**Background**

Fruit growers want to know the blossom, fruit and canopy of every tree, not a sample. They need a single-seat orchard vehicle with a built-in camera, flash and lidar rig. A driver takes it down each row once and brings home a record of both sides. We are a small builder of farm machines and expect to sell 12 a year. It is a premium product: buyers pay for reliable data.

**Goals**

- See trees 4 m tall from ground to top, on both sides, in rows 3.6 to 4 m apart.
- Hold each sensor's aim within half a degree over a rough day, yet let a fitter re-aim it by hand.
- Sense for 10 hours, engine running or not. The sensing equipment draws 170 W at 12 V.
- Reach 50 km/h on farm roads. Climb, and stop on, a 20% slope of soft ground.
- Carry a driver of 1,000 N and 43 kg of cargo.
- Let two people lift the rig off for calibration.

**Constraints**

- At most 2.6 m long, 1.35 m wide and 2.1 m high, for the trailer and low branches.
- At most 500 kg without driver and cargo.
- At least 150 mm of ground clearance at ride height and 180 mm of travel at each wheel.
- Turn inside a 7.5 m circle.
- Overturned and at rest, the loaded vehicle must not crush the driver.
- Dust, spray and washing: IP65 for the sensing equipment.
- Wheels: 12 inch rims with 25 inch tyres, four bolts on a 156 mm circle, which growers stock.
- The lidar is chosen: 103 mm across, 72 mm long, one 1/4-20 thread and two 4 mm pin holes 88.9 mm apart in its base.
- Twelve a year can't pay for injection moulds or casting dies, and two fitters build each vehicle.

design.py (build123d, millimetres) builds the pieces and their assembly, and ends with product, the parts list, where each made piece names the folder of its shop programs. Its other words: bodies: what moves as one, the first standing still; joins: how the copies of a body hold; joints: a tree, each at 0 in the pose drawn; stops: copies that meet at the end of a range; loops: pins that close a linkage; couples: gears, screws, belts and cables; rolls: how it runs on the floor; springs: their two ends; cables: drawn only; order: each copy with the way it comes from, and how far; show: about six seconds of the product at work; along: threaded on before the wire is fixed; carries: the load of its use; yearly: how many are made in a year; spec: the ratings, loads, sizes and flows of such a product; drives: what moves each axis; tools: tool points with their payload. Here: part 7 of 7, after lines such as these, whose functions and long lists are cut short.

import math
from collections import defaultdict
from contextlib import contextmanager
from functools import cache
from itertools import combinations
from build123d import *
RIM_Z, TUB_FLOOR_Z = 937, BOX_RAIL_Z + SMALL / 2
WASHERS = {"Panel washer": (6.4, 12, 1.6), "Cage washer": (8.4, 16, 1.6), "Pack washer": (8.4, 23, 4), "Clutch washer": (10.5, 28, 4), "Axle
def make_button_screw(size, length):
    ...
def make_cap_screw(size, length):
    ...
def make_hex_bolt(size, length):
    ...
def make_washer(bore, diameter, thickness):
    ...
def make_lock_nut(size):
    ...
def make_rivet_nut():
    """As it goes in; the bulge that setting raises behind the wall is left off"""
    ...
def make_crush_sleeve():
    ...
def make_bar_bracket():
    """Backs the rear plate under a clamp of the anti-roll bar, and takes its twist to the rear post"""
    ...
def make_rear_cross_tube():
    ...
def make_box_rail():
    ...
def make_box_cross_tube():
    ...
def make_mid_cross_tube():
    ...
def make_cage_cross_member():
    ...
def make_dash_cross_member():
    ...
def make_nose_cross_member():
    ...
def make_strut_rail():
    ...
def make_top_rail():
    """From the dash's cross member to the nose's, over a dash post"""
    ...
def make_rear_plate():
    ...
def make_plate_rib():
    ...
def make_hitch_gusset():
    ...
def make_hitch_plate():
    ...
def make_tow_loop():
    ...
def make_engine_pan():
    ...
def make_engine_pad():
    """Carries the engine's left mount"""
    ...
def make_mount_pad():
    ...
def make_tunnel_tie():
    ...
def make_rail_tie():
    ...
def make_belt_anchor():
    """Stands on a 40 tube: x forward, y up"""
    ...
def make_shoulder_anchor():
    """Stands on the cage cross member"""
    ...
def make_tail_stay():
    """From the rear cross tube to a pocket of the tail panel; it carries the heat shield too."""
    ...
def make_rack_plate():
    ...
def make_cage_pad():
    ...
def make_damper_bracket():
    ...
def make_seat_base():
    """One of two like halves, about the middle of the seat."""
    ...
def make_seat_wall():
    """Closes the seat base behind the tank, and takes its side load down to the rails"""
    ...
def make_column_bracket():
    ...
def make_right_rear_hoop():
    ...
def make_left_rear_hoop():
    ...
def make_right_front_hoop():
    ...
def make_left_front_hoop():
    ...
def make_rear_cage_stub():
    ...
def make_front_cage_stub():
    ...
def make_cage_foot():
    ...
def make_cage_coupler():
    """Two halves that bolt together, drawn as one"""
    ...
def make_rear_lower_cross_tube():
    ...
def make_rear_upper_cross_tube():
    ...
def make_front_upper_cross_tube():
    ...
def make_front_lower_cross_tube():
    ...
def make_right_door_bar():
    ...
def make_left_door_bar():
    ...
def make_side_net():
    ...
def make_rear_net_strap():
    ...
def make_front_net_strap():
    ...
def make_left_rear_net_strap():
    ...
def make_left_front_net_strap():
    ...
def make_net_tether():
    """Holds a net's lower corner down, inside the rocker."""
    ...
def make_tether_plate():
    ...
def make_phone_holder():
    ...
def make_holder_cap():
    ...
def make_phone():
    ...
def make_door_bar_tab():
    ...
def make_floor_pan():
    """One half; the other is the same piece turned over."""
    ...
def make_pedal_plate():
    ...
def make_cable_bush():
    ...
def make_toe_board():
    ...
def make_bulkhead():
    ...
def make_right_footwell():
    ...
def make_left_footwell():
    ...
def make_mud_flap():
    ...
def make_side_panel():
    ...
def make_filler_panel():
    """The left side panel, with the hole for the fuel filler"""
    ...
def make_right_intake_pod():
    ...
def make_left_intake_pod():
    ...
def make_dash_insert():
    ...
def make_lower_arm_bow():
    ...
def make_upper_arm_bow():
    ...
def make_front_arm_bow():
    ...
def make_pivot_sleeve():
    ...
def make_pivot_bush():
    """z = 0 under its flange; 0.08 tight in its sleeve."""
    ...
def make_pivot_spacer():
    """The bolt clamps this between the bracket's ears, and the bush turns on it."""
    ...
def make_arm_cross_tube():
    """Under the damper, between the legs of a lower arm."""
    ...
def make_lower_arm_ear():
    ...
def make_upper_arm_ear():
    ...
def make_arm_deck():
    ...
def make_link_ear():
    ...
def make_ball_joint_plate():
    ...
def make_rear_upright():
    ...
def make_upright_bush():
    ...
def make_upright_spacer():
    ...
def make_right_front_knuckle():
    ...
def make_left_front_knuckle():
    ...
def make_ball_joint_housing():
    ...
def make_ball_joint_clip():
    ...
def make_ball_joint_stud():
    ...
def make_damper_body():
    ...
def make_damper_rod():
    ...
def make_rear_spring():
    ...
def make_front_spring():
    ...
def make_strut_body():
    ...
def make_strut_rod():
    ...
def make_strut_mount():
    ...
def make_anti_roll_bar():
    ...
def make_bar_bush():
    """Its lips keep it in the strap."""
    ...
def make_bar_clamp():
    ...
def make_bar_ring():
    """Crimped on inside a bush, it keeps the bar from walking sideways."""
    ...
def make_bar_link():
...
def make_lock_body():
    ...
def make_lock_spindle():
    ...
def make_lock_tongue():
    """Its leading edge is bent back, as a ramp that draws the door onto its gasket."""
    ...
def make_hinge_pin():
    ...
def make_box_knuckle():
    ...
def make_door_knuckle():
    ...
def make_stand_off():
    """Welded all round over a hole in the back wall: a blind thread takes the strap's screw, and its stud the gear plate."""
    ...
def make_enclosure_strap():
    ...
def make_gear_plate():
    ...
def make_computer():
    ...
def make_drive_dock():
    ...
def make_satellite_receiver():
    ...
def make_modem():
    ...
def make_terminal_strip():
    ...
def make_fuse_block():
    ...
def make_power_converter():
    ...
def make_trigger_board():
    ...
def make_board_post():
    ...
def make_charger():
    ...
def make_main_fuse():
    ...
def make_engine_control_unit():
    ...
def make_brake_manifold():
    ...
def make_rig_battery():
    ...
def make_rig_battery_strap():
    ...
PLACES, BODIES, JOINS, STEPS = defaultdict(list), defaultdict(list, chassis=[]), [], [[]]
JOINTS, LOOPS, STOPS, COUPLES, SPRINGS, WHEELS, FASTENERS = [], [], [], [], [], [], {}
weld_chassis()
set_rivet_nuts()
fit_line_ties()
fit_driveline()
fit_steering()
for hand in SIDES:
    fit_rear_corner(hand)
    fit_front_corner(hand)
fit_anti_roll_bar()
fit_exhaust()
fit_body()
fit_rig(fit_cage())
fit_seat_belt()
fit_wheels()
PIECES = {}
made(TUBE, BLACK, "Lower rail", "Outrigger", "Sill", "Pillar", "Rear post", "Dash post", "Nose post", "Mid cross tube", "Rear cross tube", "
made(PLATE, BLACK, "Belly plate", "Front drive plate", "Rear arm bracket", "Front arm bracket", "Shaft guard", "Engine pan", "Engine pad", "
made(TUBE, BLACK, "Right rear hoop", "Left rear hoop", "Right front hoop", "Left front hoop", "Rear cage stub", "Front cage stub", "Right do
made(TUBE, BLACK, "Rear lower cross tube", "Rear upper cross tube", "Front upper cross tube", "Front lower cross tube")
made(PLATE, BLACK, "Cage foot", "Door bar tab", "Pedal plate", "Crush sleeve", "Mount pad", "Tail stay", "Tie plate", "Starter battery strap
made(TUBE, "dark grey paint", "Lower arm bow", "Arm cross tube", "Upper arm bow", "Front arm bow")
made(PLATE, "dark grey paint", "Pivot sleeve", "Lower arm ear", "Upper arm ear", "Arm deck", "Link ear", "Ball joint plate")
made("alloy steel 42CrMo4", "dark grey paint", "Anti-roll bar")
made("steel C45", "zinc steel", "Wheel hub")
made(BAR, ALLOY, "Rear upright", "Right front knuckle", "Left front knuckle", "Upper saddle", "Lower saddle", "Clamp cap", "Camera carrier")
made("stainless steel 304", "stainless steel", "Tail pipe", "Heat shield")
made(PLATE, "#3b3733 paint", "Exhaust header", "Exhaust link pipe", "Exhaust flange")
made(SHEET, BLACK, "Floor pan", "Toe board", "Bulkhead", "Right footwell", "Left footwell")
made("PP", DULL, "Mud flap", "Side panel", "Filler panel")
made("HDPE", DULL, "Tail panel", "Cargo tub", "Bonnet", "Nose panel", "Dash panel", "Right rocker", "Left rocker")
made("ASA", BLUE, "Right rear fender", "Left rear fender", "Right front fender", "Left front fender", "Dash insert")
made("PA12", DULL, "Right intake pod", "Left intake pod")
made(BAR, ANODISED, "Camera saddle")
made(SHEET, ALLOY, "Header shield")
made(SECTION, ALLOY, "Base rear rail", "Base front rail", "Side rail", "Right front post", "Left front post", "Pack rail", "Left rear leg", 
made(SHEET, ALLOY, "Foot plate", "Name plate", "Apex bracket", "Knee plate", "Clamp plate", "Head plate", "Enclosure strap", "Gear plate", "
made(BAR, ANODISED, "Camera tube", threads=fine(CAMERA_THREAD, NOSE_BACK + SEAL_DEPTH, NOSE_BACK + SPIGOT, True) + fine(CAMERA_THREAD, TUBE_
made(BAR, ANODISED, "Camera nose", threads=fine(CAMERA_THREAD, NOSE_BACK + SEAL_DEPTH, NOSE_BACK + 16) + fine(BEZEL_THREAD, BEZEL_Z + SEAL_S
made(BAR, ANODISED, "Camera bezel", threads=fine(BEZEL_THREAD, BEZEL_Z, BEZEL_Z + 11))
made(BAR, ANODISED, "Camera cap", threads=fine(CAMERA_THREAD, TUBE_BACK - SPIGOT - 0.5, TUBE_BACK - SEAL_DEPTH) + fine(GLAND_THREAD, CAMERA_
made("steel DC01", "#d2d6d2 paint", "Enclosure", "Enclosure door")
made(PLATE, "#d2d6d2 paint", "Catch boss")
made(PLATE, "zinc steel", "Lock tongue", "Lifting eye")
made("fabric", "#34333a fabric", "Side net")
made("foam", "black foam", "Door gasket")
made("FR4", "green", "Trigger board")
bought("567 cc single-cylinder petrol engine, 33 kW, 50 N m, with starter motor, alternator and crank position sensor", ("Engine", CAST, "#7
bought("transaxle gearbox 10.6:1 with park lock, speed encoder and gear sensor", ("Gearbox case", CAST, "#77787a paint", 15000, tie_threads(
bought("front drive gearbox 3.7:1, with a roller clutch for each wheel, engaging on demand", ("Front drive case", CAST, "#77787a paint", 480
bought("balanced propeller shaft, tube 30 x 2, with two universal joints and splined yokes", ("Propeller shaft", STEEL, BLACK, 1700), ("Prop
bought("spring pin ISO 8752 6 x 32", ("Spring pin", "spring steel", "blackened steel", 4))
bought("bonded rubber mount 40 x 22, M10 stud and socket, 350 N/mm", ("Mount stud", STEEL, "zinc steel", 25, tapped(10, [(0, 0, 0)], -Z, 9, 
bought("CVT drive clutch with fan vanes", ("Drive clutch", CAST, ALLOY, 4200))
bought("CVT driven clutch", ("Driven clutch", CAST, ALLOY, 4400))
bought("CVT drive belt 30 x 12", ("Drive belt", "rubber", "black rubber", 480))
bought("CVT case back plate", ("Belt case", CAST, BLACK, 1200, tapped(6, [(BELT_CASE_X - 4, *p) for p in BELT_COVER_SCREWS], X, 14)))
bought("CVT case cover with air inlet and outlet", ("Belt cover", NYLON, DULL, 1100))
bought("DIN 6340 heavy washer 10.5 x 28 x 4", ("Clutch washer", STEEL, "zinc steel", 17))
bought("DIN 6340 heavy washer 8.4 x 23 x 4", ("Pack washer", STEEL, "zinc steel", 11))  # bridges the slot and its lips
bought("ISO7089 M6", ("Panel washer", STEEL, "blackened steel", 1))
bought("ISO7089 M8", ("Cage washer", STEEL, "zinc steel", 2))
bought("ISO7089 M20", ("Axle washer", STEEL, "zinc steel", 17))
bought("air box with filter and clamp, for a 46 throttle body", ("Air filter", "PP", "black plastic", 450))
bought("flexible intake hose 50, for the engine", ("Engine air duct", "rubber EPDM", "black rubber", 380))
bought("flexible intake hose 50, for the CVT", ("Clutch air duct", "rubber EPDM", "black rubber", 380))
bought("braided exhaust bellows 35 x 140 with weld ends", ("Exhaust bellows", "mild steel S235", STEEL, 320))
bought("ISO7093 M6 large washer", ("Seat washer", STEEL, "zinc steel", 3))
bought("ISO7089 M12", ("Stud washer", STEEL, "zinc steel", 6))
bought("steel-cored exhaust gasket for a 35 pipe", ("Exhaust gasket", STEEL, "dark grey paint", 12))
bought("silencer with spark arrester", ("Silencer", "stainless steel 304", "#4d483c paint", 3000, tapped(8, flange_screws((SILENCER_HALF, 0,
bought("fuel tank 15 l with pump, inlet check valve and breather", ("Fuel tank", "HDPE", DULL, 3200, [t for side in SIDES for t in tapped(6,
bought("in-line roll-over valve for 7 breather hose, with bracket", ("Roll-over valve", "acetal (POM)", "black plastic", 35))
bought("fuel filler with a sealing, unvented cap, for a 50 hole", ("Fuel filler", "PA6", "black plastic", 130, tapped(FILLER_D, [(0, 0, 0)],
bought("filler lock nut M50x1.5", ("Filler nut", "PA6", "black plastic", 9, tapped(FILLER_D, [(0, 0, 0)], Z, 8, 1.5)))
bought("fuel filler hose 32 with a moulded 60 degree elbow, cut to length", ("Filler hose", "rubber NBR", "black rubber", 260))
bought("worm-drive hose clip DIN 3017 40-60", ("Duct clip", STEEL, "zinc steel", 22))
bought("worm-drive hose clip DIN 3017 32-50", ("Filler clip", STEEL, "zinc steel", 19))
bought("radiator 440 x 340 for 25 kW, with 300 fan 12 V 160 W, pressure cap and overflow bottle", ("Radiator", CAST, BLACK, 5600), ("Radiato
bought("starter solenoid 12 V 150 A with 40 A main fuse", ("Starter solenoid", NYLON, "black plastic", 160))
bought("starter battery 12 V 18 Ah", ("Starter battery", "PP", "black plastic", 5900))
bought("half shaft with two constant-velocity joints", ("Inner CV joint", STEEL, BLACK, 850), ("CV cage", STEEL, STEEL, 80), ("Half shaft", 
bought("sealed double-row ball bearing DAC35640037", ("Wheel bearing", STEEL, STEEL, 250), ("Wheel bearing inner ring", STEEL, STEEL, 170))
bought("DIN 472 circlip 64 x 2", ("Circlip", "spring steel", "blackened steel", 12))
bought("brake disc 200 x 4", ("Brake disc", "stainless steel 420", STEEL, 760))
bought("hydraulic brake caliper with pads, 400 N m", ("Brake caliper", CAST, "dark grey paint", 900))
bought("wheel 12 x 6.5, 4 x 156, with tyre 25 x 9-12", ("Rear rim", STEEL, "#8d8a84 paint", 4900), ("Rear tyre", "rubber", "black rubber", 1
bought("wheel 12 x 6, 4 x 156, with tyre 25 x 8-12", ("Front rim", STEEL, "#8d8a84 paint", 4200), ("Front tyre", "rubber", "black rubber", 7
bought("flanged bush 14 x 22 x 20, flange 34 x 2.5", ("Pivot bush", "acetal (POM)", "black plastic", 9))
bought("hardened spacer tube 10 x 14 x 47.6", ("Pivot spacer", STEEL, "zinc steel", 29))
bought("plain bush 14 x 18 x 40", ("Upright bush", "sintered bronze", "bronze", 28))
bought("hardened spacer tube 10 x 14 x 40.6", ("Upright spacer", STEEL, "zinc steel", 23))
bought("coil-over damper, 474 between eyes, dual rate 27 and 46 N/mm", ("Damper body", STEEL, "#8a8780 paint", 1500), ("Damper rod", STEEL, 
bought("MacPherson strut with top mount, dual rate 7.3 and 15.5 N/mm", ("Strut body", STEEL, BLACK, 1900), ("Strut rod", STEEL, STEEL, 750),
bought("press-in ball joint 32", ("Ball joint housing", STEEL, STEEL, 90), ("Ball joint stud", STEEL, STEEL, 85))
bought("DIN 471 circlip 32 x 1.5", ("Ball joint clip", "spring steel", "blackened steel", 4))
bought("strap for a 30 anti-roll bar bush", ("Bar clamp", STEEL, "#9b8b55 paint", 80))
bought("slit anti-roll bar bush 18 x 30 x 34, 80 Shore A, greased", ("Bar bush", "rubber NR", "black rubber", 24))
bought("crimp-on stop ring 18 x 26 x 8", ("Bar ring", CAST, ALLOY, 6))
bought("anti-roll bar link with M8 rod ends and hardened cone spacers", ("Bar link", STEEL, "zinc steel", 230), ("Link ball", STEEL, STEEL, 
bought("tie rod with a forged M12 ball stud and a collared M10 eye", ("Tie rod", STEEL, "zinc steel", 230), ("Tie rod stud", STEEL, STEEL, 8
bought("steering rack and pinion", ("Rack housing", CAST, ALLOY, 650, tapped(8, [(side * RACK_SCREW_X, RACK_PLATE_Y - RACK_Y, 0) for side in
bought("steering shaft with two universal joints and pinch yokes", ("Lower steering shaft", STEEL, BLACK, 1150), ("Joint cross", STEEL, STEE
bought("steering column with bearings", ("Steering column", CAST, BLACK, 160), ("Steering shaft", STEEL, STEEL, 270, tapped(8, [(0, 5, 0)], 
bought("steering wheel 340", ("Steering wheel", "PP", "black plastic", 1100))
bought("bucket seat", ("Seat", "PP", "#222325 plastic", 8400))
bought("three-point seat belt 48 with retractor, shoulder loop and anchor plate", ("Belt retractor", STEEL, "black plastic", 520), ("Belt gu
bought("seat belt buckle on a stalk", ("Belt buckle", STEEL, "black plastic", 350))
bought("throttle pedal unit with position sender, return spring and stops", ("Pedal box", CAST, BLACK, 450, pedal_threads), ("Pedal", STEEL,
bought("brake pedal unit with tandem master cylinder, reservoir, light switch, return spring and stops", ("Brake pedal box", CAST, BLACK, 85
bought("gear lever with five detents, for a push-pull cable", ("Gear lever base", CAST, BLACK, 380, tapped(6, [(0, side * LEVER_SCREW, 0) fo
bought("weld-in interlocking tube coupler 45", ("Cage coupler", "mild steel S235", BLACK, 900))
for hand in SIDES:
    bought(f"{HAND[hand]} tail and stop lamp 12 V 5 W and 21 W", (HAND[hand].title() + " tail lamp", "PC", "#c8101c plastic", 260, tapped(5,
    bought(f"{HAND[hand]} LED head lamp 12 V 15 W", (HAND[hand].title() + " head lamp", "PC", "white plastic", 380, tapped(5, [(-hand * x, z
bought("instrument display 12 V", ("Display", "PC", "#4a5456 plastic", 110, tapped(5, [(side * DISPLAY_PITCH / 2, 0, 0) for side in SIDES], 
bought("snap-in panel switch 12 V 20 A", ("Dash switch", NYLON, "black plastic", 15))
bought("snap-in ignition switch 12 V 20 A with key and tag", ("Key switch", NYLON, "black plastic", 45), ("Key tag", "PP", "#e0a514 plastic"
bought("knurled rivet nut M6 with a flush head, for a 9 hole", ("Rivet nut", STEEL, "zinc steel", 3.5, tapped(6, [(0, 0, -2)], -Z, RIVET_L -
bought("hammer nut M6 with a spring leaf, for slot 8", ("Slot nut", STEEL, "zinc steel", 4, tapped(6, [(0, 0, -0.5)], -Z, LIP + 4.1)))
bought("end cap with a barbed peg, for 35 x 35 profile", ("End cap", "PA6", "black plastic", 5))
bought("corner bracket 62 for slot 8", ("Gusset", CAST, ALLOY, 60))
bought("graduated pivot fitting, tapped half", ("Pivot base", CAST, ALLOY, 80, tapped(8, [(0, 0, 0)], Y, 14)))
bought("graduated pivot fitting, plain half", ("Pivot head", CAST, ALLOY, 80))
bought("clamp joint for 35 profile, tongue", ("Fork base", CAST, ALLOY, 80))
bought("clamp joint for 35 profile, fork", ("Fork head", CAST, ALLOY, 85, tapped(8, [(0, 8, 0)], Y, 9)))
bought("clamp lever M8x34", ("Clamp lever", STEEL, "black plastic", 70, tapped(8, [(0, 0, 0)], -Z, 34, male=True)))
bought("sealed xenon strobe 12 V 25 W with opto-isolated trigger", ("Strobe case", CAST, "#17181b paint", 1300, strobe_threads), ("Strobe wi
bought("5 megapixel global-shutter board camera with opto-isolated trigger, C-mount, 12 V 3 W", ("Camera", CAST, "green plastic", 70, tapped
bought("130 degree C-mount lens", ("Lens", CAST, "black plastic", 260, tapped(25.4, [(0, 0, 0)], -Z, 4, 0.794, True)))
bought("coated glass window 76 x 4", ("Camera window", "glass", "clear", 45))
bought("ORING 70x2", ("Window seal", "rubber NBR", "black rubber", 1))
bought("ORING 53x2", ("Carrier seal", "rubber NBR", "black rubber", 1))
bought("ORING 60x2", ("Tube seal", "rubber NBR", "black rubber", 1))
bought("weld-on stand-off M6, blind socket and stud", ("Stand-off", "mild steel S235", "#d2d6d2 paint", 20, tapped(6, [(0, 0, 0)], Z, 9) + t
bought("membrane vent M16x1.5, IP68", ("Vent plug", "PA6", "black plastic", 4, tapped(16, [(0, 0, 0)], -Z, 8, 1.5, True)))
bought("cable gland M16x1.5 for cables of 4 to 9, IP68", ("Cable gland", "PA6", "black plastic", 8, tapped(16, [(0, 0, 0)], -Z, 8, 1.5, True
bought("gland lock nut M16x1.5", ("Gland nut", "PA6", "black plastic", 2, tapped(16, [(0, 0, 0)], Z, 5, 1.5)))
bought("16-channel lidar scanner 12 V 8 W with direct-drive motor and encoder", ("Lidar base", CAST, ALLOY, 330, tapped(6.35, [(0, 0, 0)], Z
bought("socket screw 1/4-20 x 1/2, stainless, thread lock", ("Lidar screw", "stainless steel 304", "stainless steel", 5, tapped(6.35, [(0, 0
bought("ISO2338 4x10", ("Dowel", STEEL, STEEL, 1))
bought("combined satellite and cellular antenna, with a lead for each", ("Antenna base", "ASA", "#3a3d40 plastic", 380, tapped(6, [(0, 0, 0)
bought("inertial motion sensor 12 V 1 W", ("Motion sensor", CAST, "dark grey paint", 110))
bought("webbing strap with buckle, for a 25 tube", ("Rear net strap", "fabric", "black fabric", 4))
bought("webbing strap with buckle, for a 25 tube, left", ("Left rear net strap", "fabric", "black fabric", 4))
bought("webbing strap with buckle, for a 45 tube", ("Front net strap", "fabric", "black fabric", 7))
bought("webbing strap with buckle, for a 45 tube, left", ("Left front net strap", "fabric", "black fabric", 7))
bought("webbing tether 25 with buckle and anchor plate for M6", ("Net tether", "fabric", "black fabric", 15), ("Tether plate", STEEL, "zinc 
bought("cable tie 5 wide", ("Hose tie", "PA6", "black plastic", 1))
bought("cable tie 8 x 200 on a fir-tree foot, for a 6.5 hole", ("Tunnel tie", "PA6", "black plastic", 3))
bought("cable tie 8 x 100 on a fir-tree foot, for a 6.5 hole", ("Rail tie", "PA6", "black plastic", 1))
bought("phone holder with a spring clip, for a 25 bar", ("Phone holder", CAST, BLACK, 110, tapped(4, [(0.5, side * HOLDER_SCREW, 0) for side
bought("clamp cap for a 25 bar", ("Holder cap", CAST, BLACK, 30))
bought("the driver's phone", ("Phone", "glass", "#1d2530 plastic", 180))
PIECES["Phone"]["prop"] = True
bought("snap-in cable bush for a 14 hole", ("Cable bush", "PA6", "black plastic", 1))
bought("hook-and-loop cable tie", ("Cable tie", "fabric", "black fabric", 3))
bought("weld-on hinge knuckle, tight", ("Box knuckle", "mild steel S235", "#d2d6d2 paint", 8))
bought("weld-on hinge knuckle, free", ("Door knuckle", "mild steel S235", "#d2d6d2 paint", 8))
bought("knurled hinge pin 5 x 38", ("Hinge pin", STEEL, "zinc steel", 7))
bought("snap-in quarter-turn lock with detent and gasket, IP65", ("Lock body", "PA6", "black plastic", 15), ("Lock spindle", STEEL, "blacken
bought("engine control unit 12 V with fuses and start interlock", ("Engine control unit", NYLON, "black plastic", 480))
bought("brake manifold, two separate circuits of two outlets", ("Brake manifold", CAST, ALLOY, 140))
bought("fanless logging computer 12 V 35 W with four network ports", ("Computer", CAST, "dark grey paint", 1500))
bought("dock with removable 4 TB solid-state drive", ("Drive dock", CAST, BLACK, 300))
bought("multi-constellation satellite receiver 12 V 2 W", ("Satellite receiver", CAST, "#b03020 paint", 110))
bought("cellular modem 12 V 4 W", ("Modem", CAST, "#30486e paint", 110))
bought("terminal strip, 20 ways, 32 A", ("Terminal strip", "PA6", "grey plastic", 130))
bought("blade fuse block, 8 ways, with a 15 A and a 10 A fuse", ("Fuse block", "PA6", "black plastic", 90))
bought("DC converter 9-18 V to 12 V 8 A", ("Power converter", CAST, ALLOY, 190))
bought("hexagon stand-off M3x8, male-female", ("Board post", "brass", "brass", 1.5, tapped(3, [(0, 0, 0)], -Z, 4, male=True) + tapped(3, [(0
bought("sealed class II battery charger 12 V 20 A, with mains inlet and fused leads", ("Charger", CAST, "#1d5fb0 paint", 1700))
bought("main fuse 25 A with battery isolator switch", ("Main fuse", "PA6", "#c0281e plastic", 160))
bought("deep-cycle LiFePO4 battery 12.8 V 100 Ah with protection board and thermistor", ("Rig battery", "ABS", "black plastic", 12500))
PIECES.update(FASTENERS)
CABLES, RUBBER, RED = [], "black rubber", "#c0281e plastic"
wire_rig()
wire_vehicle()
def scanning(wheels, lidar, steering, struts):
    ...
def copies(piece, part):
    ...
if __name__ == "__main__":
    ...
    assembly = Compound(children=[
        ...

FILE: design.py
        *copies("Engine pan", make_engine_pan()),  # Engine pan
        *copies("Engine pad", make_engine_pad()),  # Engine pad
        *copies("Mount pad", make_mount_pad()),  # Mount pad
        *copies("Seat base", make_seat_base()),  # Seat base
        *copies("Seat wall", make_seat_wall()),  # Seat wall
        *copies("Mid cross tube", make_mid_cross_tube()),  # Mid cross tube
        *copies("Rear cross tube", make_rear_cross_tube()),  # Rear cross tube
        *copies("Cage cross member", make_cage_cross_member()),  # Cage cross member
        *copies("Dash cross member", make_dash_cross_member()),  # Dash cross member
        *copies("Nose cross member", make_nose_cross_member()),  # Nose cross member
        *copies("Box rail", make_box_rail()),  # Box rail
        *copies("Box cross tube", make_box_cross_tube()),  # Box cross tube
        *copies("Damper bracket", make_damper_bracket()),  # Damper bracket
        *copies("Strut rail", make_strut_rail()),  # Strut rail
        *copies("Top rail", make_top_rail()),  # Top rail
        *copies("Crush sleeve", make_crush_sleeve()),  # Crush sleeve
        *copies("Pedal plate", make_pedal_plate()),  # Pedal plate
        *copies("Cage pad", make_cage_pad()),  # Cage pad
        *copies("Belt anchor", make_belt_anchor()),  # Belt anchor
        *copies("Shoulder anchor", make_shoulder_anchor()),  # Shoulder anchor
        *copies("Tail stay", make_tail_stay()),  # Tail stay
        *copies("Column bracket", make_column_bracket()),  # Column bracket
        *copies("Rack plate", make_rack_plate()),  # Rack plate
        *copies("Bar bracket", make_bar_bracket()),  # Bar bracket
        *copies("Rear plate", make_rear_plate()),  # Rear plate
        *copies("Hitch plate", make_hitch_plate()),  # Hitch plate
        *copies("Tow loop", make_tow_loop()),  # Tow loop
        *copies("Plate rib", make_plate_rib()),  # Plate rib
        *copies("Hitch gusset", make_hitch_gusset()),  # Hitch gusset
        *copies("Rivet nut", make_rivet_nut()),  # Rivet nut
        *copies("Tunnel tie", make_tunnel_tie()),  # Tunnel tie
        *copies("Rail tie", make_rail_tie()),  # Rail tie
        *copies("Gearbox output", make_gearbox_output()),  # Gearbox output
        *copies("Third stage shaft", make_third_stage_shaft()),  # Third stage shaft
        *copies("Second stage shaft", make_second_stage_shaft()),  # Second stage shaft
        *copies("Gearbox input", make_gearbox_input()),  # Gearbox input
        *copies("Gearbox front output", make_gearbox_front_output()),  # Gearbox front output
        *copies("Mount stud", make_mount_stud()),  # Mount stud
        *copies("Mount rubber", make_mount_rubber()),  # Mount rubber
        *copies("Mount socket", make_mount_socket()),  # Mount socket
        *copies("Gearbox case", make_gearbox_case()),  # Gearbox case
        *copies("Hex bolt M10x25", make_hex_bolt(10, 25)),  # Hex bolt M10x25
        *copies("Propeller shaft", make_propeller_shaft()),  # Propeller shaft
        *copies("Propeller cross", make_propeller_cross()),  # Propeller cross
        *copies("Propeller yoke", make_propeller_yoke()),  # Propeller yoke
        *copies("Front drive output", make_front_drive_output()),  # Front drive output
        *copies("Front drive pinion", make_front_drive_pinion()),  # Front drive pinion
        *copies("Front drive hub", make_front_drive_hub()),  # Front drive hub
        *copies("Front drive case", make_front_drive_case()),  # Front drive case
        *copies("Spring pin", make_spring_pin()),  # Spring pin
        *copies("Engine", make_engine()),  # Engine
        *copies("Crankshaft", make_crankshaft()),  # Crankshaft
        *copies("Tie plate", make_tie_plate()),  # Tie plate
        *copies("Air filter", make_air_filter()),  # Air filter
        *copies("Belt case", make_belt_case()),  # Belt case
        *copies("Button screw M8x20", make_button_screw(8, 20)),  # Button screw M8x20
        *copies("Drive clutch", make_drive_clutch()),  # Drive clutch
        *copies("Clutch washer", make_washer(*WASHERS["Clutch washer"])),  # Clutch washer
        *copies("Driven clutch", make_driven_clutch()),  # Driven clutch
        *copies("Drive belt", make_drive_belt()),  # Drive belt
        *copies("Belt cover", make_belt_cover()),  # Belt cover
        *copies("Button screw M6x20", make_button_screw(6, 20)),  # Button screw M6x20
        *copies("Fuel tank", make_fuel_tank()),  # Fuel tank
        *copies("Inlet flap", make_inlet_flap()),  # Inlet flap
        *copies("Roll-over valve", make_roll_over_valve()),  # Roll-over valve
        *copies("Button screw M6x12", make_button_screw(6, 12)),  # Button screw M6x12
        *copies("Starter battery", make_starter_battery()),  # Starter battery
        *copies("Starter battery strap", make_starter_battery_strap()),  # Starter battery strap
        *copies("Starter solenoid", make_starter_solenoid()),  # Starter solenoid
        *copies("Cap screw M5x12", make_cap_screw(5, 12)),  # Cap screw M5x12
        *copies("Steering rack", make_steering_rack()),  # Steering rack
        *copies("Steering pinion", make_steering_pinion()),  # Steering pinion
        *copies("Rack housing", make_rack_housing()),  # Rack housing
        *copies("Hex bolt M8x20", make_hex_bolt(8, 20)),  # Hex bolt M8x20
        *copies("Joint cross", make_joint_cross()),  # Joint cross
        *copies("Lower steering shaft", make_lower_steering_shaft()),  # Lower steering shaft
        *copies("Upper yoke", make_upper_yoke()),  # Upper yoke
        *copies("Lower yoke", make_lower_yoke()),  # Lower yoke
        *copies("Steering column", make_steering_column()),  # Steering column
        *copies("Steering shaft", make_steering_shaft()),  # Steering shaft
        *copies("Cap screw M6x20", make_cap_screw(6, 20)),  # Cap screw M6x20
        *copies("Lock nut M6", make_lock_nut(6)),  # Lock nut M6
        *copies("Radiator", make_radiator()),  # Radiator
        *copies("Radiator cap", make_radiator_cap()),  # Radiator cap
        *copies("Overflow bottle", make_overflow_bottle()),  # Overflow bottle
        *copies("Hex bolt M6x16", make_hex_bolt(6, 16)),  # Hex bolt M6x16
        *copies("Upper arm bow", make_upper_arm_bow()),  # Upper arm bow
        *copies("Pivot sleeve", make_pivot_sleeve()),  # Pivot sleeve
        *copies("Upper arm ear", make_upper_arm_ear()),  # Upper arm ear
        *copies("Pivot bush", make_pivot_bush()),  # Pivot bush
        *copies("Pivot spacer", make_pivot_spacer()),  # Pivot spacer
        *copies("Hex bolt M10x70", make_hex_bolt(10, 70)),  # Hex bolt M10x70
        *copies("Lock nut M10", make_lock_nut(10)),  # Lock nut M10
        *copies("Hose tie", make_hose_tie()),  # Hose tie
        *copies("CV cage", make_cv_cage()),  # CV cage
        *copies("Inner CV joint", make_inner_cv_joint()),  # Inner CV joint
        *copies("Half shaft", make_half_shaft()),  # Half shaft
        *copies("Outer CV joint", make_outer_cv_joint()),  # Outer CV joint
        *copies("Rear upright", make_rear_upright()),  # Rear upright
        *copies("Upright bush", make_upright_bush()),  # Upright bush
        *copies("Upright spacer", make_upright_spacer()),  # Upright spacer
        *copies("Wheel bearing", make_wheel_bearing()),  # Wheel bearing
        *copies("Wheel bearing inner ring", make_wheel_bearing_inner_ring()),  # Wheel bearing inner ring
        *copies("Circlip", make_circlip()),  # Circlip
        *copies("Wheel hub", make_wheel_hub()),  # Wheel hub
        *copies("Brake disc", make_brake_disc()),  # Brake disc
        *copies("Button screw M8x16", make_button_screw(8, 16)),  # Button screw M8x16
        *copies("Brake caliper", make_brake_caliper()),  # Brake caliper
        *copies("Hex bolt M8x25", make_hex_bolt(8, 25)),  # Hex bolt M8x25
        *copies("Axle washer", make_washer(*WASHERS["Axle washer"])),  # Axle washer
        *copies("Lock nut M20", make_lock_nut(20)),  # Lock nut M20
        *copies("Lower arm bow", make_lower_arm_bow()),  # Lower arm bow
        *copies("Arm cross tube", make_arm_cross_tube()),  # Arm cross tube
        *copies("Lower arm ear", make_lower_arm_ear()),  # Lower arm ear
        *copies("Arm deck", make_arm_deck()),  # Arm deck
        *copies("Link ear", make_link_ear()),  # Link ear
        *copies("Damper body", make_damper_body()),  # Damper body
        *copies("Damper rod", make_damper_rod()),  # Damper rod
        *copies("Rear spring", make_rear_spring()),  # Rear spring
        *copies("Hex bolt M10x50", make_hex_bolt(10, 50)),  # Hex bolt M10x50
        *copies("Right front knuckle", make_right_front_knuckle()),  # Right front knuckle
        *copies("Front arm bow", make_front_arm_bow()),  # Front arm bow
        *copies("Ball joint plate", make_ball_joint_plate()),  # Ball joint plate
        *copies("Ball joint housing", make_ball_joint_housing()),  # Ball joint housing
        *copies("Ball joint stud", make_ball_joint_stud()),  # Ball joint stud
        *copies("Ball joint clip", make_ball_joint_clip()),  # Ball joint clip
        *copies("Hex bolt M8x55", make_hex_bolt(8, 55)),  # Hex bolt M8x55
        *copies("Lock nut M8", make_lock_nut(8)),  # Lock nut M8
        *copies("Strut body", make_strut_body()),  # Strut body
        *copies("Strut rod", make_strut_rod()),  # Strut rod
        *copies("Front spring", make_front_spring()),  # Front spring
        *copies("Strut mount", make_strut_mount()),  # Strut mount
        *copies("Hex bolt M10x60", make_hex_bolt(10, 60)),  # Hex bolt M10x60
        *copies("Button screw M8x50", make_button_screw(8, 50)),  # Button screw M8x50
        *copies("Tie rod", make_tie_rod()),  # Tie rod
        *copies("Rod end ball", make_rod_end_ball()),  # Rod end ball
        *copies("Tie rod stud", make_tie_rod_stud()),  # Tie rod stud
        *copies("Stud washer", make_washer(*WASHERS["Stud washer"])),  # Stud washer
        *copies("Lock nut M12", make_lock_nut(12)),  # Lock nut M12
        *copies("Hex bolt M10x40", make_hex_bolt(10, 40)),  # Hex bolt M10x40
        *copies("Hex bolt M8x45", make_hex_bolt(8, 45)),  # Hex bolt M8x45
        *copies("Left front knuckle", make_left_front_knuckle()),  # Left front knuckle
        *copies("Anti-roll bar", make_anti_roll_bar()),  # Anti-roll bar
        *copies("Bar ring", make_bar_ring()),  # Bar ring
        *copies("Bar bush", make_bar_bush()),  # Bar bush
        *copies("Bar clamp", make_bar_clamp()),  # Bar clamp
        *copies("Bar link", make_bar_link()),  # Bar link
        *copies("Link ball", make_link_ball()),  # Link ball
        *copies("Hex bolt M8x40", make_hex_bolt(8, 40)),  # Hex bolt M8x40
        *copies("Silencer", make_silencer()),  # Silencer
        *copies("Tail pipe", make_tail_pipe()),  # Tail pipe
        *copies("Button screw M6x16", make_button_screw(6, 16)),  # Button screw M6x16
        *copies("Exhaust gasket", make_exhaust_gasket()),  # Exhaust gasket
        *copies("Exhaust header", make_exhaust_header()),  # Exhaust header
        *copies("Exhaust bellows", make_exhaust_bellows()),  # Exhaust bellows
        *copies("Exhaust link pipe", make_exhaust_link_pipe()),  # Exhaust link pipe
        *copies("Exhaust flange", make_exhaust_flange()),  # Exhaust flange
        *copies("Cap screw M8x20", make_cap_screw(8, 20)),  # Cap screw M8x20
        *copies("Heat shield", make_heat_shield()),  # Heat shield
        *copies("Header shield", make_header_shield()),  # Header shield
        *copies("Bulkhead", make_bulkhead()),  # Bulkhead
        *copies("Cable bush", make_cable_bush()),  # Cable bush
        *copies("Panel screw M6x16", make_button_screw(6, 16)),  # Panel screw M6x16
        *copies("Toe board", make_toe_board()),  # Toe board
        *copies("Engine control unit", make_engine_control_unit()),  # Engine control unit
        *copies("Cap screw M5x16", make_cap_screw(5, 16)),  # Cap screw M5x16
        *copies("Lock nut M5", make_lock_nut(5)),  # Lock nut M5
        *copies("Brake manifold", make_brake_manifold()),  # Brake manifold
        *copies("Brake pedal box", make_brake_pedal_box()),  # Brake pedal box
        *copies("Brake pedal", make_brake_pedal()),  # Brake pedal
        *copies("Cap screw M6x25", make_cap_screw(6, 25)),  # Cap screw M6x25
        *copies("Pedal box", make_pedal_box()),  # Pedal box
        *copies("Pedal", make_pedal()),  # Pedal
        *copies("Floor pan", make_floor_pan()),  # Floor pan
        *copies("Gear lever base", make_gear_lever_base()),  # Gear lever base
        *copies("Gear lever", make_gear_lever()),  # Gear lever
        *copies("Right footwell", make_right_footwell()),  # Right footwell
        *copies("Panel screw M6x12", make_button_screw(6, 12)),  # Panel screw M6x12
        *copies("Mud flap", make_mud_flap()),  # Mud flap
        *copies("Panel washer", make_washer(*WASHERS["Panel washer"])),  # Panel washer
        *copies("Side panel", make_side_panel()),  # Side panel
        *copies("Right rocker", make_right_rocker()),  # Right rocker
        *copies("Left footwell", make_left_footwell()),  # Left footwell
        *copies("Filler panel", make_filler_panel()),  # Filler panel
        *copies("Left rocker", make_left_rocker()),  # Left rocker
        *copies("Fuel filler", make_fuel_filler()),  # Fuel filler
        *copies("Filler nut", make_filler_nut()),  # Filler nut
        *copies("Filler hose", make_filler_hose()),  # Filler hose
        *copies("Filler clip", make_filler_clip()),  # Filler clip
        *copies("Seat", make_seat()),  # Seat
        *copies("Seat washer", make_washer(*WASHERS["Seat washer"])),  # Seat washer
        *copies("Belt buckle", make_belt_buckle()),  # Belt buckle
        *copies("Belt retractor", make_belt_retractor()),  # Belt retractor
        *copies("Belt guide", make_belt_guide()),  # Belt guide
        *copies("Belt end", make_belt_end()),  # Belt end
        *copies("Belt webbing", make_belt_webbing()),  # Belt webbing
        *copies("Hex bolt M10x16", make_hex_bolt(10, 16)),  # Hex bolt M10x16
        *copies("Cargo tub", make_cargo_tub()),  # Cargo tub
        *copies("Cable gland", make_cable_gland()),  # Cable gland
        *copies("Gland nut", make_gland_nut()),  # Gland nut
        *copies("Charger", make_charger()),  # Charger
        *copies("Main fuse", make_main_fuse()),  # Main fuse
        *copies("Tail panel", make_tail_panel()),  # Tail panel

        *copies("Right tail lamp", make_right_tail_lamp()),  # Right tail lamp
        *copies("Button screw M5x12", make_button_screw(5, 12)),  # Button screw M5x12
        *copies("Left tail lamp", make_left_tail_lamp()),  # Left tail lamp
        *copies("Panel screw M5x16", make_button_screw(5, 16)),  # Panel screw M5x16
        *copies("Rig battery", make_rig_battery()),  # Rig battery
        *copies("Rig battery strap", make_rig_battery_strap()),  # Rig battery strap
        *copies("Right intake pod", make_right_intake_pod()),  # Right intake pod
        *copies("Engine air duct", make_engine_air_duct()),  # Engine air duct
        *copies("Duct clip", make_duct_clip()),  # Duct clip
        *copies("Right rear fender", make_right_rear_fender()),  # Right rear fender
        *copies("Left intake pod", make_left_intake_pod()),  # Left intake pod
        *copies("Clutch air duct", make_clutch_air_duct()),  # Clutch air duct
        *copies("Left rear fender", make_left_rear_fender()),  # Left rear fender
        *copies("Nose panel", make_nose_panel()),  # Nose panel
        *copies("Right head lamp", make_right_head_lamp()),  # Right head lamp
        *copies("Left head lamp", make_left_head_lamp()),  # Left head lamp
        *copies("Bonnet", make_bonnet()),  # Bonnet
        *copies("Dash panel", make_dash_panel()),  # Dash panel
        *copies("Display", make_display()),  # Display
        *copies("Dash insert", make_dash_insert()),  # Dash insert
        *copies("Key switch", make_key_switch()),  # Key switch
        *copies("Key tag", make_key_tag()),  # Key tag
        *copies("Dash switch", make_dash_switch()),  # Dash switch
        *copies("Steering wheel", make_steering_wheel()),  # Steering wheel
        *copies("Right front fender", make_right_front_fender()),  # Right front fender
        *copies("Left front fender", make_left_front_fender()),  # Left front fender
        *copies("Cage foot", make_cage_foot()),  # Cage foot
        *copies("Rear cage stub", make_rear_cage_stub()),  # Rear cage stub
        *copies("Cage coupler", make_cage_coupler()),  # Cage coupler
        *copies("Right rear hoop", make_right_rear_hoop()),  # Right rear hoop
        *copies("Right front hoop", make_right_front_hoop()),  # Right front hoop
        *copies("Front cage stub", make_front_cage_stub()),  # Front cage stub
        *copies("Right door bar", make_right_door_bar()),  # Right door bar
        *copies("Door bar tab", make_door_bar_tab()),  # Door bar tab
        *copies("Rear lower cross tube", make_rear_lower_cross_tube()),  # Rear lower cross tube
        *copies("Rear upper cross tube", make_rear_upper_cross_tube()),  # Rear upper cross tube
        *copies("Front upper cross tube", make_front_upper_cross_tube()),  # Front upper cross tube
        *copies("Front lower cross tube", make_front_lower_cross_tube()),  # Front lower cross tube
        *copies("Left rear hoop", make_left_rear_hoop()),  # Left rear hoop
        *copies("Guide lug", make_guide_lug()),  # Guide lug
        *copies("Left front hoop", make_left_front_hoop()),  # Left front hoop
        *copies("Left door bar", make_left_door_bar()),  # Left door bar
        *copies("Cage washer", make_washer(*WASHERS["Cage washer"])),  # Cage washer
        *copies("Hex bolt M8x16", make_hex_bolt(8, 16)),  # Hex bolt M8x16
        *copies("Rear net strap", make_rear_net_strap()),  # Rear net strap
        *copies("Front net strap", make_front_net_strap()),  # Front net strap
        *copies("Side net", make_side_net()),  # Side net
        *copies("Tether plate", make_tether_plate()),  # Tether plate
        *copies("Net tether", make_net_tether()),  # Net tether
        *copies("Left rear net strap", make_left_rear_net_strap()),  # Left rear net strap
        *copies("Left front net strap", make_left_front_net_strap()),  # Left front net strap
        *copies("Phone holder", make_phone_holder()),  # Phone holder
        *copies("Holder cap", make_holder_cap()),  # Holder cap
        *copies("Cap screw M4x25", make_cap_screw(4, 25)),  # Cap screw M4x25
        *copies("Phone", make_phone()),  # Phone
        *copies("Base rear rail", make_base_rear_rail()),  # Base rear rail
        *copies("Side rail", make_side_rail()),  # Side rail
        *copies("Cap screw M8x45", make_cap_screw(8, 45)),  # Cap screw M8x45
        *copies("Right front post", make_right_front_post()),  # Right front post
        *copies("Slot nut", make_slot_nut()),  # Slot nut
        *copies("Gusset", make_gusset()),  # Gusset
        *copies("End cap", make_end_cap()),  # End cap
        *copies("Left front post", make_left_front_post()),  # Left front post
        *copies("Base front rail", make_base_front_rail()),  # Base front rail
        *copies("Pack rail", make_pack_rail()),  # Pack rail
        *copies("Left rear leg", make_left_rear_leg()),  # Left rear leg
        *copies("Right rear leg", make_right_rear_leg()),  # Right rear leg
        *copies("Foot plate", make_foot_plate()),  # Foot plate
        *copies("Pack washer", make_washer(*WASHERS["Pack washer"])),  # Pack washer
        *copies("Hex bolt M8x160", make_hex_bolt(8, 160)),  # Hex bolt M8x160
        *copies("Motion sensor", make_motion_sensor()),  # Motion sensor
        *copies("Button screw M4x12", make_button_screw(4, 12)),  # Button screw M4x12
        *copies("Name plate", make_name_plate()),  # Name plate
        *copies("Apex bracket", make_apex_bracket()),  # Apex bracket
        *copies("Front leg", make_front_leg()),  # Front leg
        *copies("Knee plate", make_knee_plate()),  # Knee plate
        *copies("Cross bar", make_cross_bar()),  # Cross bar
        *copies("Clamp plate", make_clamp_plate()),  # Clamp plate
        *copies("Lower saddle", make_lower_saddle()),  # Lower saddle
        *copies("Button screw M6x14", make_button_screw(6, 14)),  # Button screw M6x14
        *copies("Upper saddle", make_upper_saddle()),  # Upper saddle
        *copies("Button screw M6x60", make_button_screw(6, 60)),  # Button screw M6x60
        *copies("Top bar", make_top_bar()),  # Top bar
        *copies("Head plate", make_head_plate()),  # Head plate
        *copies("Lower spine", make_lower_spine()),  # Lower spine
        *copies("Spine post", make_spine_post()),  # Spine post
        *copies("Upper spine", make_upper_spine()),  # Upper spine
        *copies("Button screw M8x55", make_button_screw(8, 55)),  # Button screw M8x55
        *copies("Lifting eye", make_lifting_eye()),  # Lifting eye
        *copies("Enclosure strap", make_enclosure_strap()),  # Enclosure strap
        *copies("Enclosure", make_enclosure()),  # Enclosure
        *copies("Box knuckle", make_box_knuckle()),  # Box knuckle
        *copies("Catch boss", make_catch_boss()),  # Catch boss
        *copies("Stand-off", make_stand_off()),  # Stand-off
        *copies("Gear plate", make_gear_plate()),  # Gear plate
        *copies("Computer", make_computer()),  # Computer
        *copies("Cap screw M4x8", make_cap_screw(4, 8)),  # Cap screw M4x8
        *copies("Drive dock", make_drive_dock()),  # Drive dock
        *copies("Satellite receiver", make_satellite_receiver()),  # Satellite receiver
        *copies("Modem", make_modem()),  # Modem
        *copies("Terminal strip", make_terminal_strip()),  # Terminal strip
        *copies("Fuse block", make_fuse_block()),  # Fuse block
        *copies("Power converter", make_power_converter()),  # Power converter
        *copies("Board post", make_board_post()),  # Board post
        *copies("Trigger board", make_trigger_board()),  # Trigger board
        *copies("Cap screw M3x6", make_cap_screw(3, 6)),  # Cap screw M3x6
        *copies("Vent plug", make_vent_plug()),  # Vent plug
        *copies("Enclosure door", make_enclosure_door()),  # Enclosure door
        *copies("Door knuckle", make_door_knuckle()),  # Door knuckle
        *copies("Door gasket", make_door_gasket()),  # Door gasket
        *copies("Lock body", make_lock_body()),  # Lock body
        *copies("Lock spindle", make_lock_spindle()),  # Lock spindle
        *copies("Lock tongue", make_lock_tongue()),  # Lock tongue
        *copies("Hinge pin", make_hinge_pin()),  # Hinge pin
        *copies("Lidar bracket", make_lidar_bracket()),  # Lidar bracket
        *copies("Dowel", make_dowel()),  # Dowel
        *copies("Lidar base", make_lidar_base()),  # Lidar base
        *copies("Lidar rotor", make_lidar_rotor()),  # Lidar rotor
        *copies("Lidar window", make_lidar_window()),  # Lidar window
        *copies("Lidar cap", make_lidar_cap()),  # Lidar cap
        *copies("Lidar screw", make_lidar_screw()),  # Lidar screw
        *copies("Pivot base", make_pivot_base()),  # Pivot base
        *copies("Camera rail", make_camera_rail()),  # Camera rail
        *copies("Pivot head", make_pivot_head()),  # Pivot head
        *copies("Camera saddle", make_camera_saddle()),  # Camera saddle
        *copies("Camera tube", make_camera_tube()),  # Camera tube
        *copies("Camera carrier", make_camera_carrier()),  # Camera carrier
        *copies("Carrier seal", make_carrier_seal()),  # Carrier seal
        *copies("Camera", make_camera()),  # Camera
        *copies("Button screw M3x12", make_button_screw(3, 12)),  # Button screw M3x12
        *copies("Lens", make_lens()),  # Lens
        *copies("Cap screw M6x55", make_cap_screw(6, 55)),  # Cap screw M6x55
        *copies("Tube seal", make_tube_seal()),  # Tube seal
        *copies("Camera nose", make_camera_nose()),  # Camera nose
        *copies("Window seal", make_window_seal()),  # Window seal
        *copies("Camera window", make_camera_window()),  # Camera window
        *copies("Camera bezel", make_camera_bezel()),  # Camera bezel
        *copies("Camera cap", make_camera_cap()),  # Camera cap
        *copies("Cable tie", make_cable_tie()),  # Cable tie
        *copies("Button screw M8x25", make_button_screw(8, 25)),  # Button screw M8x25
        *copies("Strobe case", make_strobe_case()),  # Strobe case
        *copies("Strobe window", make_strobe_window()),  # Strobe window
        *copies("Strobe lamp", make_strobe_lamp()),  # Strobe lamp
        *copies("Left window guard", make_left_window_guard()),  # Left window guard
        *copies("Left hood", make_left_hood()),  # Left hood
        *copies("Fork base", make_fork_base()),  # Fork base
        *copies("Tail rail", make_tail_rail()),  # Tail rail
        *copies("Fork head", make_fork_head()),  # Fork head
        *copies("Clamp lever", make_clamp_lever()),  # Clamp lever
        *copies("Right window guard", make_right_window_guard()),  # Right window guard
        *copies("Right hood", make_right_hood()),  # Right hood
        *copies("Clamp cap", make_clamp_cap()),  # Clamp cap
        *copies("Cap screw M6x35", make_cap_screw(6, 35)),  # Cap screw M6x35
        *copies("Antenna base", make_antenna_base()),  # Antenna base
        *copies("Antenna dome", make_antenna_dome()),  # Antenna dome
        *copies("Rear rim", make_rear_rim()),  # Rear rim
        *copies("Rear tyre", make_rear_tyre()),  # Rear tyre
        *copies("Front rim", make_front_rim()),  # Front rim
        *copies("Front tyre", make_front_tyre()),  # Front tyre
    ])

product = {
    "name": "Orchard scanning vehicle",
    "yearly": 12,
    "pieces": PIECES,
    "bodies": dict(BODIES),
    "joins": JOINS,
    "joints": JOINTS,
    "loops": LOOPS,
    "stops": STOPS,
    "couples": COUPLES,
    "springs": SPRINGS,
    "drives": [  # 50 N m at the crank, through 1.46 of belt and 10.6 of gears; the brake is the four calipers and the park lock
        {"joint": "rear drive", "by": ["Engine-1", "Crankshaft-1"], "rated": 620, "peak": 740, "speed": 2520, "brake": True},
        {"joint": "lidar rotor", "by": ["Lidar base-1", "Lidar rotor-1"], "rated": 0.02, "peak": 0.05, "speed": 7200},
    ],
    "rolls": {"along": [0, 1, 0], "wheels": WHEELS, "driven_by": "rear right wheel"},
    "tools": [{"on": "Cargo tub-1", "at": [0, 90, TUB_FLOOR_Z], "payload_kg": 43}],  # the cargo box bears 109, and the rig takes 66 of it
    "carries": [{"on": ["Seat-1"], "newtons": 1000}],
    # Vehicle rail, 12 V 40 A: alternator and starter battery. The battery feeds only the solenoid beside it, which switches the starter
    # and holds the 40 A main fuse of the feed to the control unit; that unit's fuses feed ignition, injector, fuel pump, fan, front drive,
    # lamps and display. It reads the key switch, the throttle's sender, the gearbox's speed encoder and gear sensor, and the brake switch,
    # which also lights the stop lamps; it closes the solenoid only in park or neutral, or with the brake on. The key stops the engine.
    # Two dash switches light the lamps and arm the front drive. A 6 mm2 lead returns the unit's current to the battery's minus post.
    # Front and rear brakes have a circuit each.
    # Rig rail, 12.8 V 14 A: two batteries in parallel, through the 25 A main fuse and isolator to the terminal strip and the fuse block.
    # The trigger board takes 8 A from the 15 A fuse and gives each strobe its supply and trigger on one lead, and each camera its trigger.
    # Steadied rail, 12 V 8 A: the converter, on the 10 A fuse, feeds the computer, which powers and reads the cameras, the lidar with
    # its motor and encoder, the motion sensor, the satellite receiver with its antenna, the modem and the drive dock, each on its own
    # lead; the modem has its own coaxial lead to the antenna on the cage. The third dash switch starts and ends a scan.
    "cables": CABLES,
    "order": STEPS[0],
    "show": [
        {"move": {"upper left strobe": 12, "upper right strobe": 12, "lower left strobe": -12, "lower right strobe": -12, "left camera": -8, "right camera": -8}, "seconds": 1},
        {"light": True, "move": scanning(80, 360, 0, -0.5), "seconds": 1, "steady": True},
        {"move": scanning(160, 720, 300, -1), "seconds": 1, "steady": True},
        {"move": scanning(280, 1260, -300, -1), "seconds": 1.5, "steady": True},
        {"move": scanning(340, 1440, 0, 0), "seconds": 0.8, "steady": True},
    ],
    # The mass is an estimate: 385 kg of dry vehicle and 66 kg of rig. Supply, power, hours and sealing are the rig's.
    "spec": {"grams": 451000, "volts": 12, "watts": 170, "run_hours": 10, "ip": 65, "use": "vehicle, outdoor"},
}
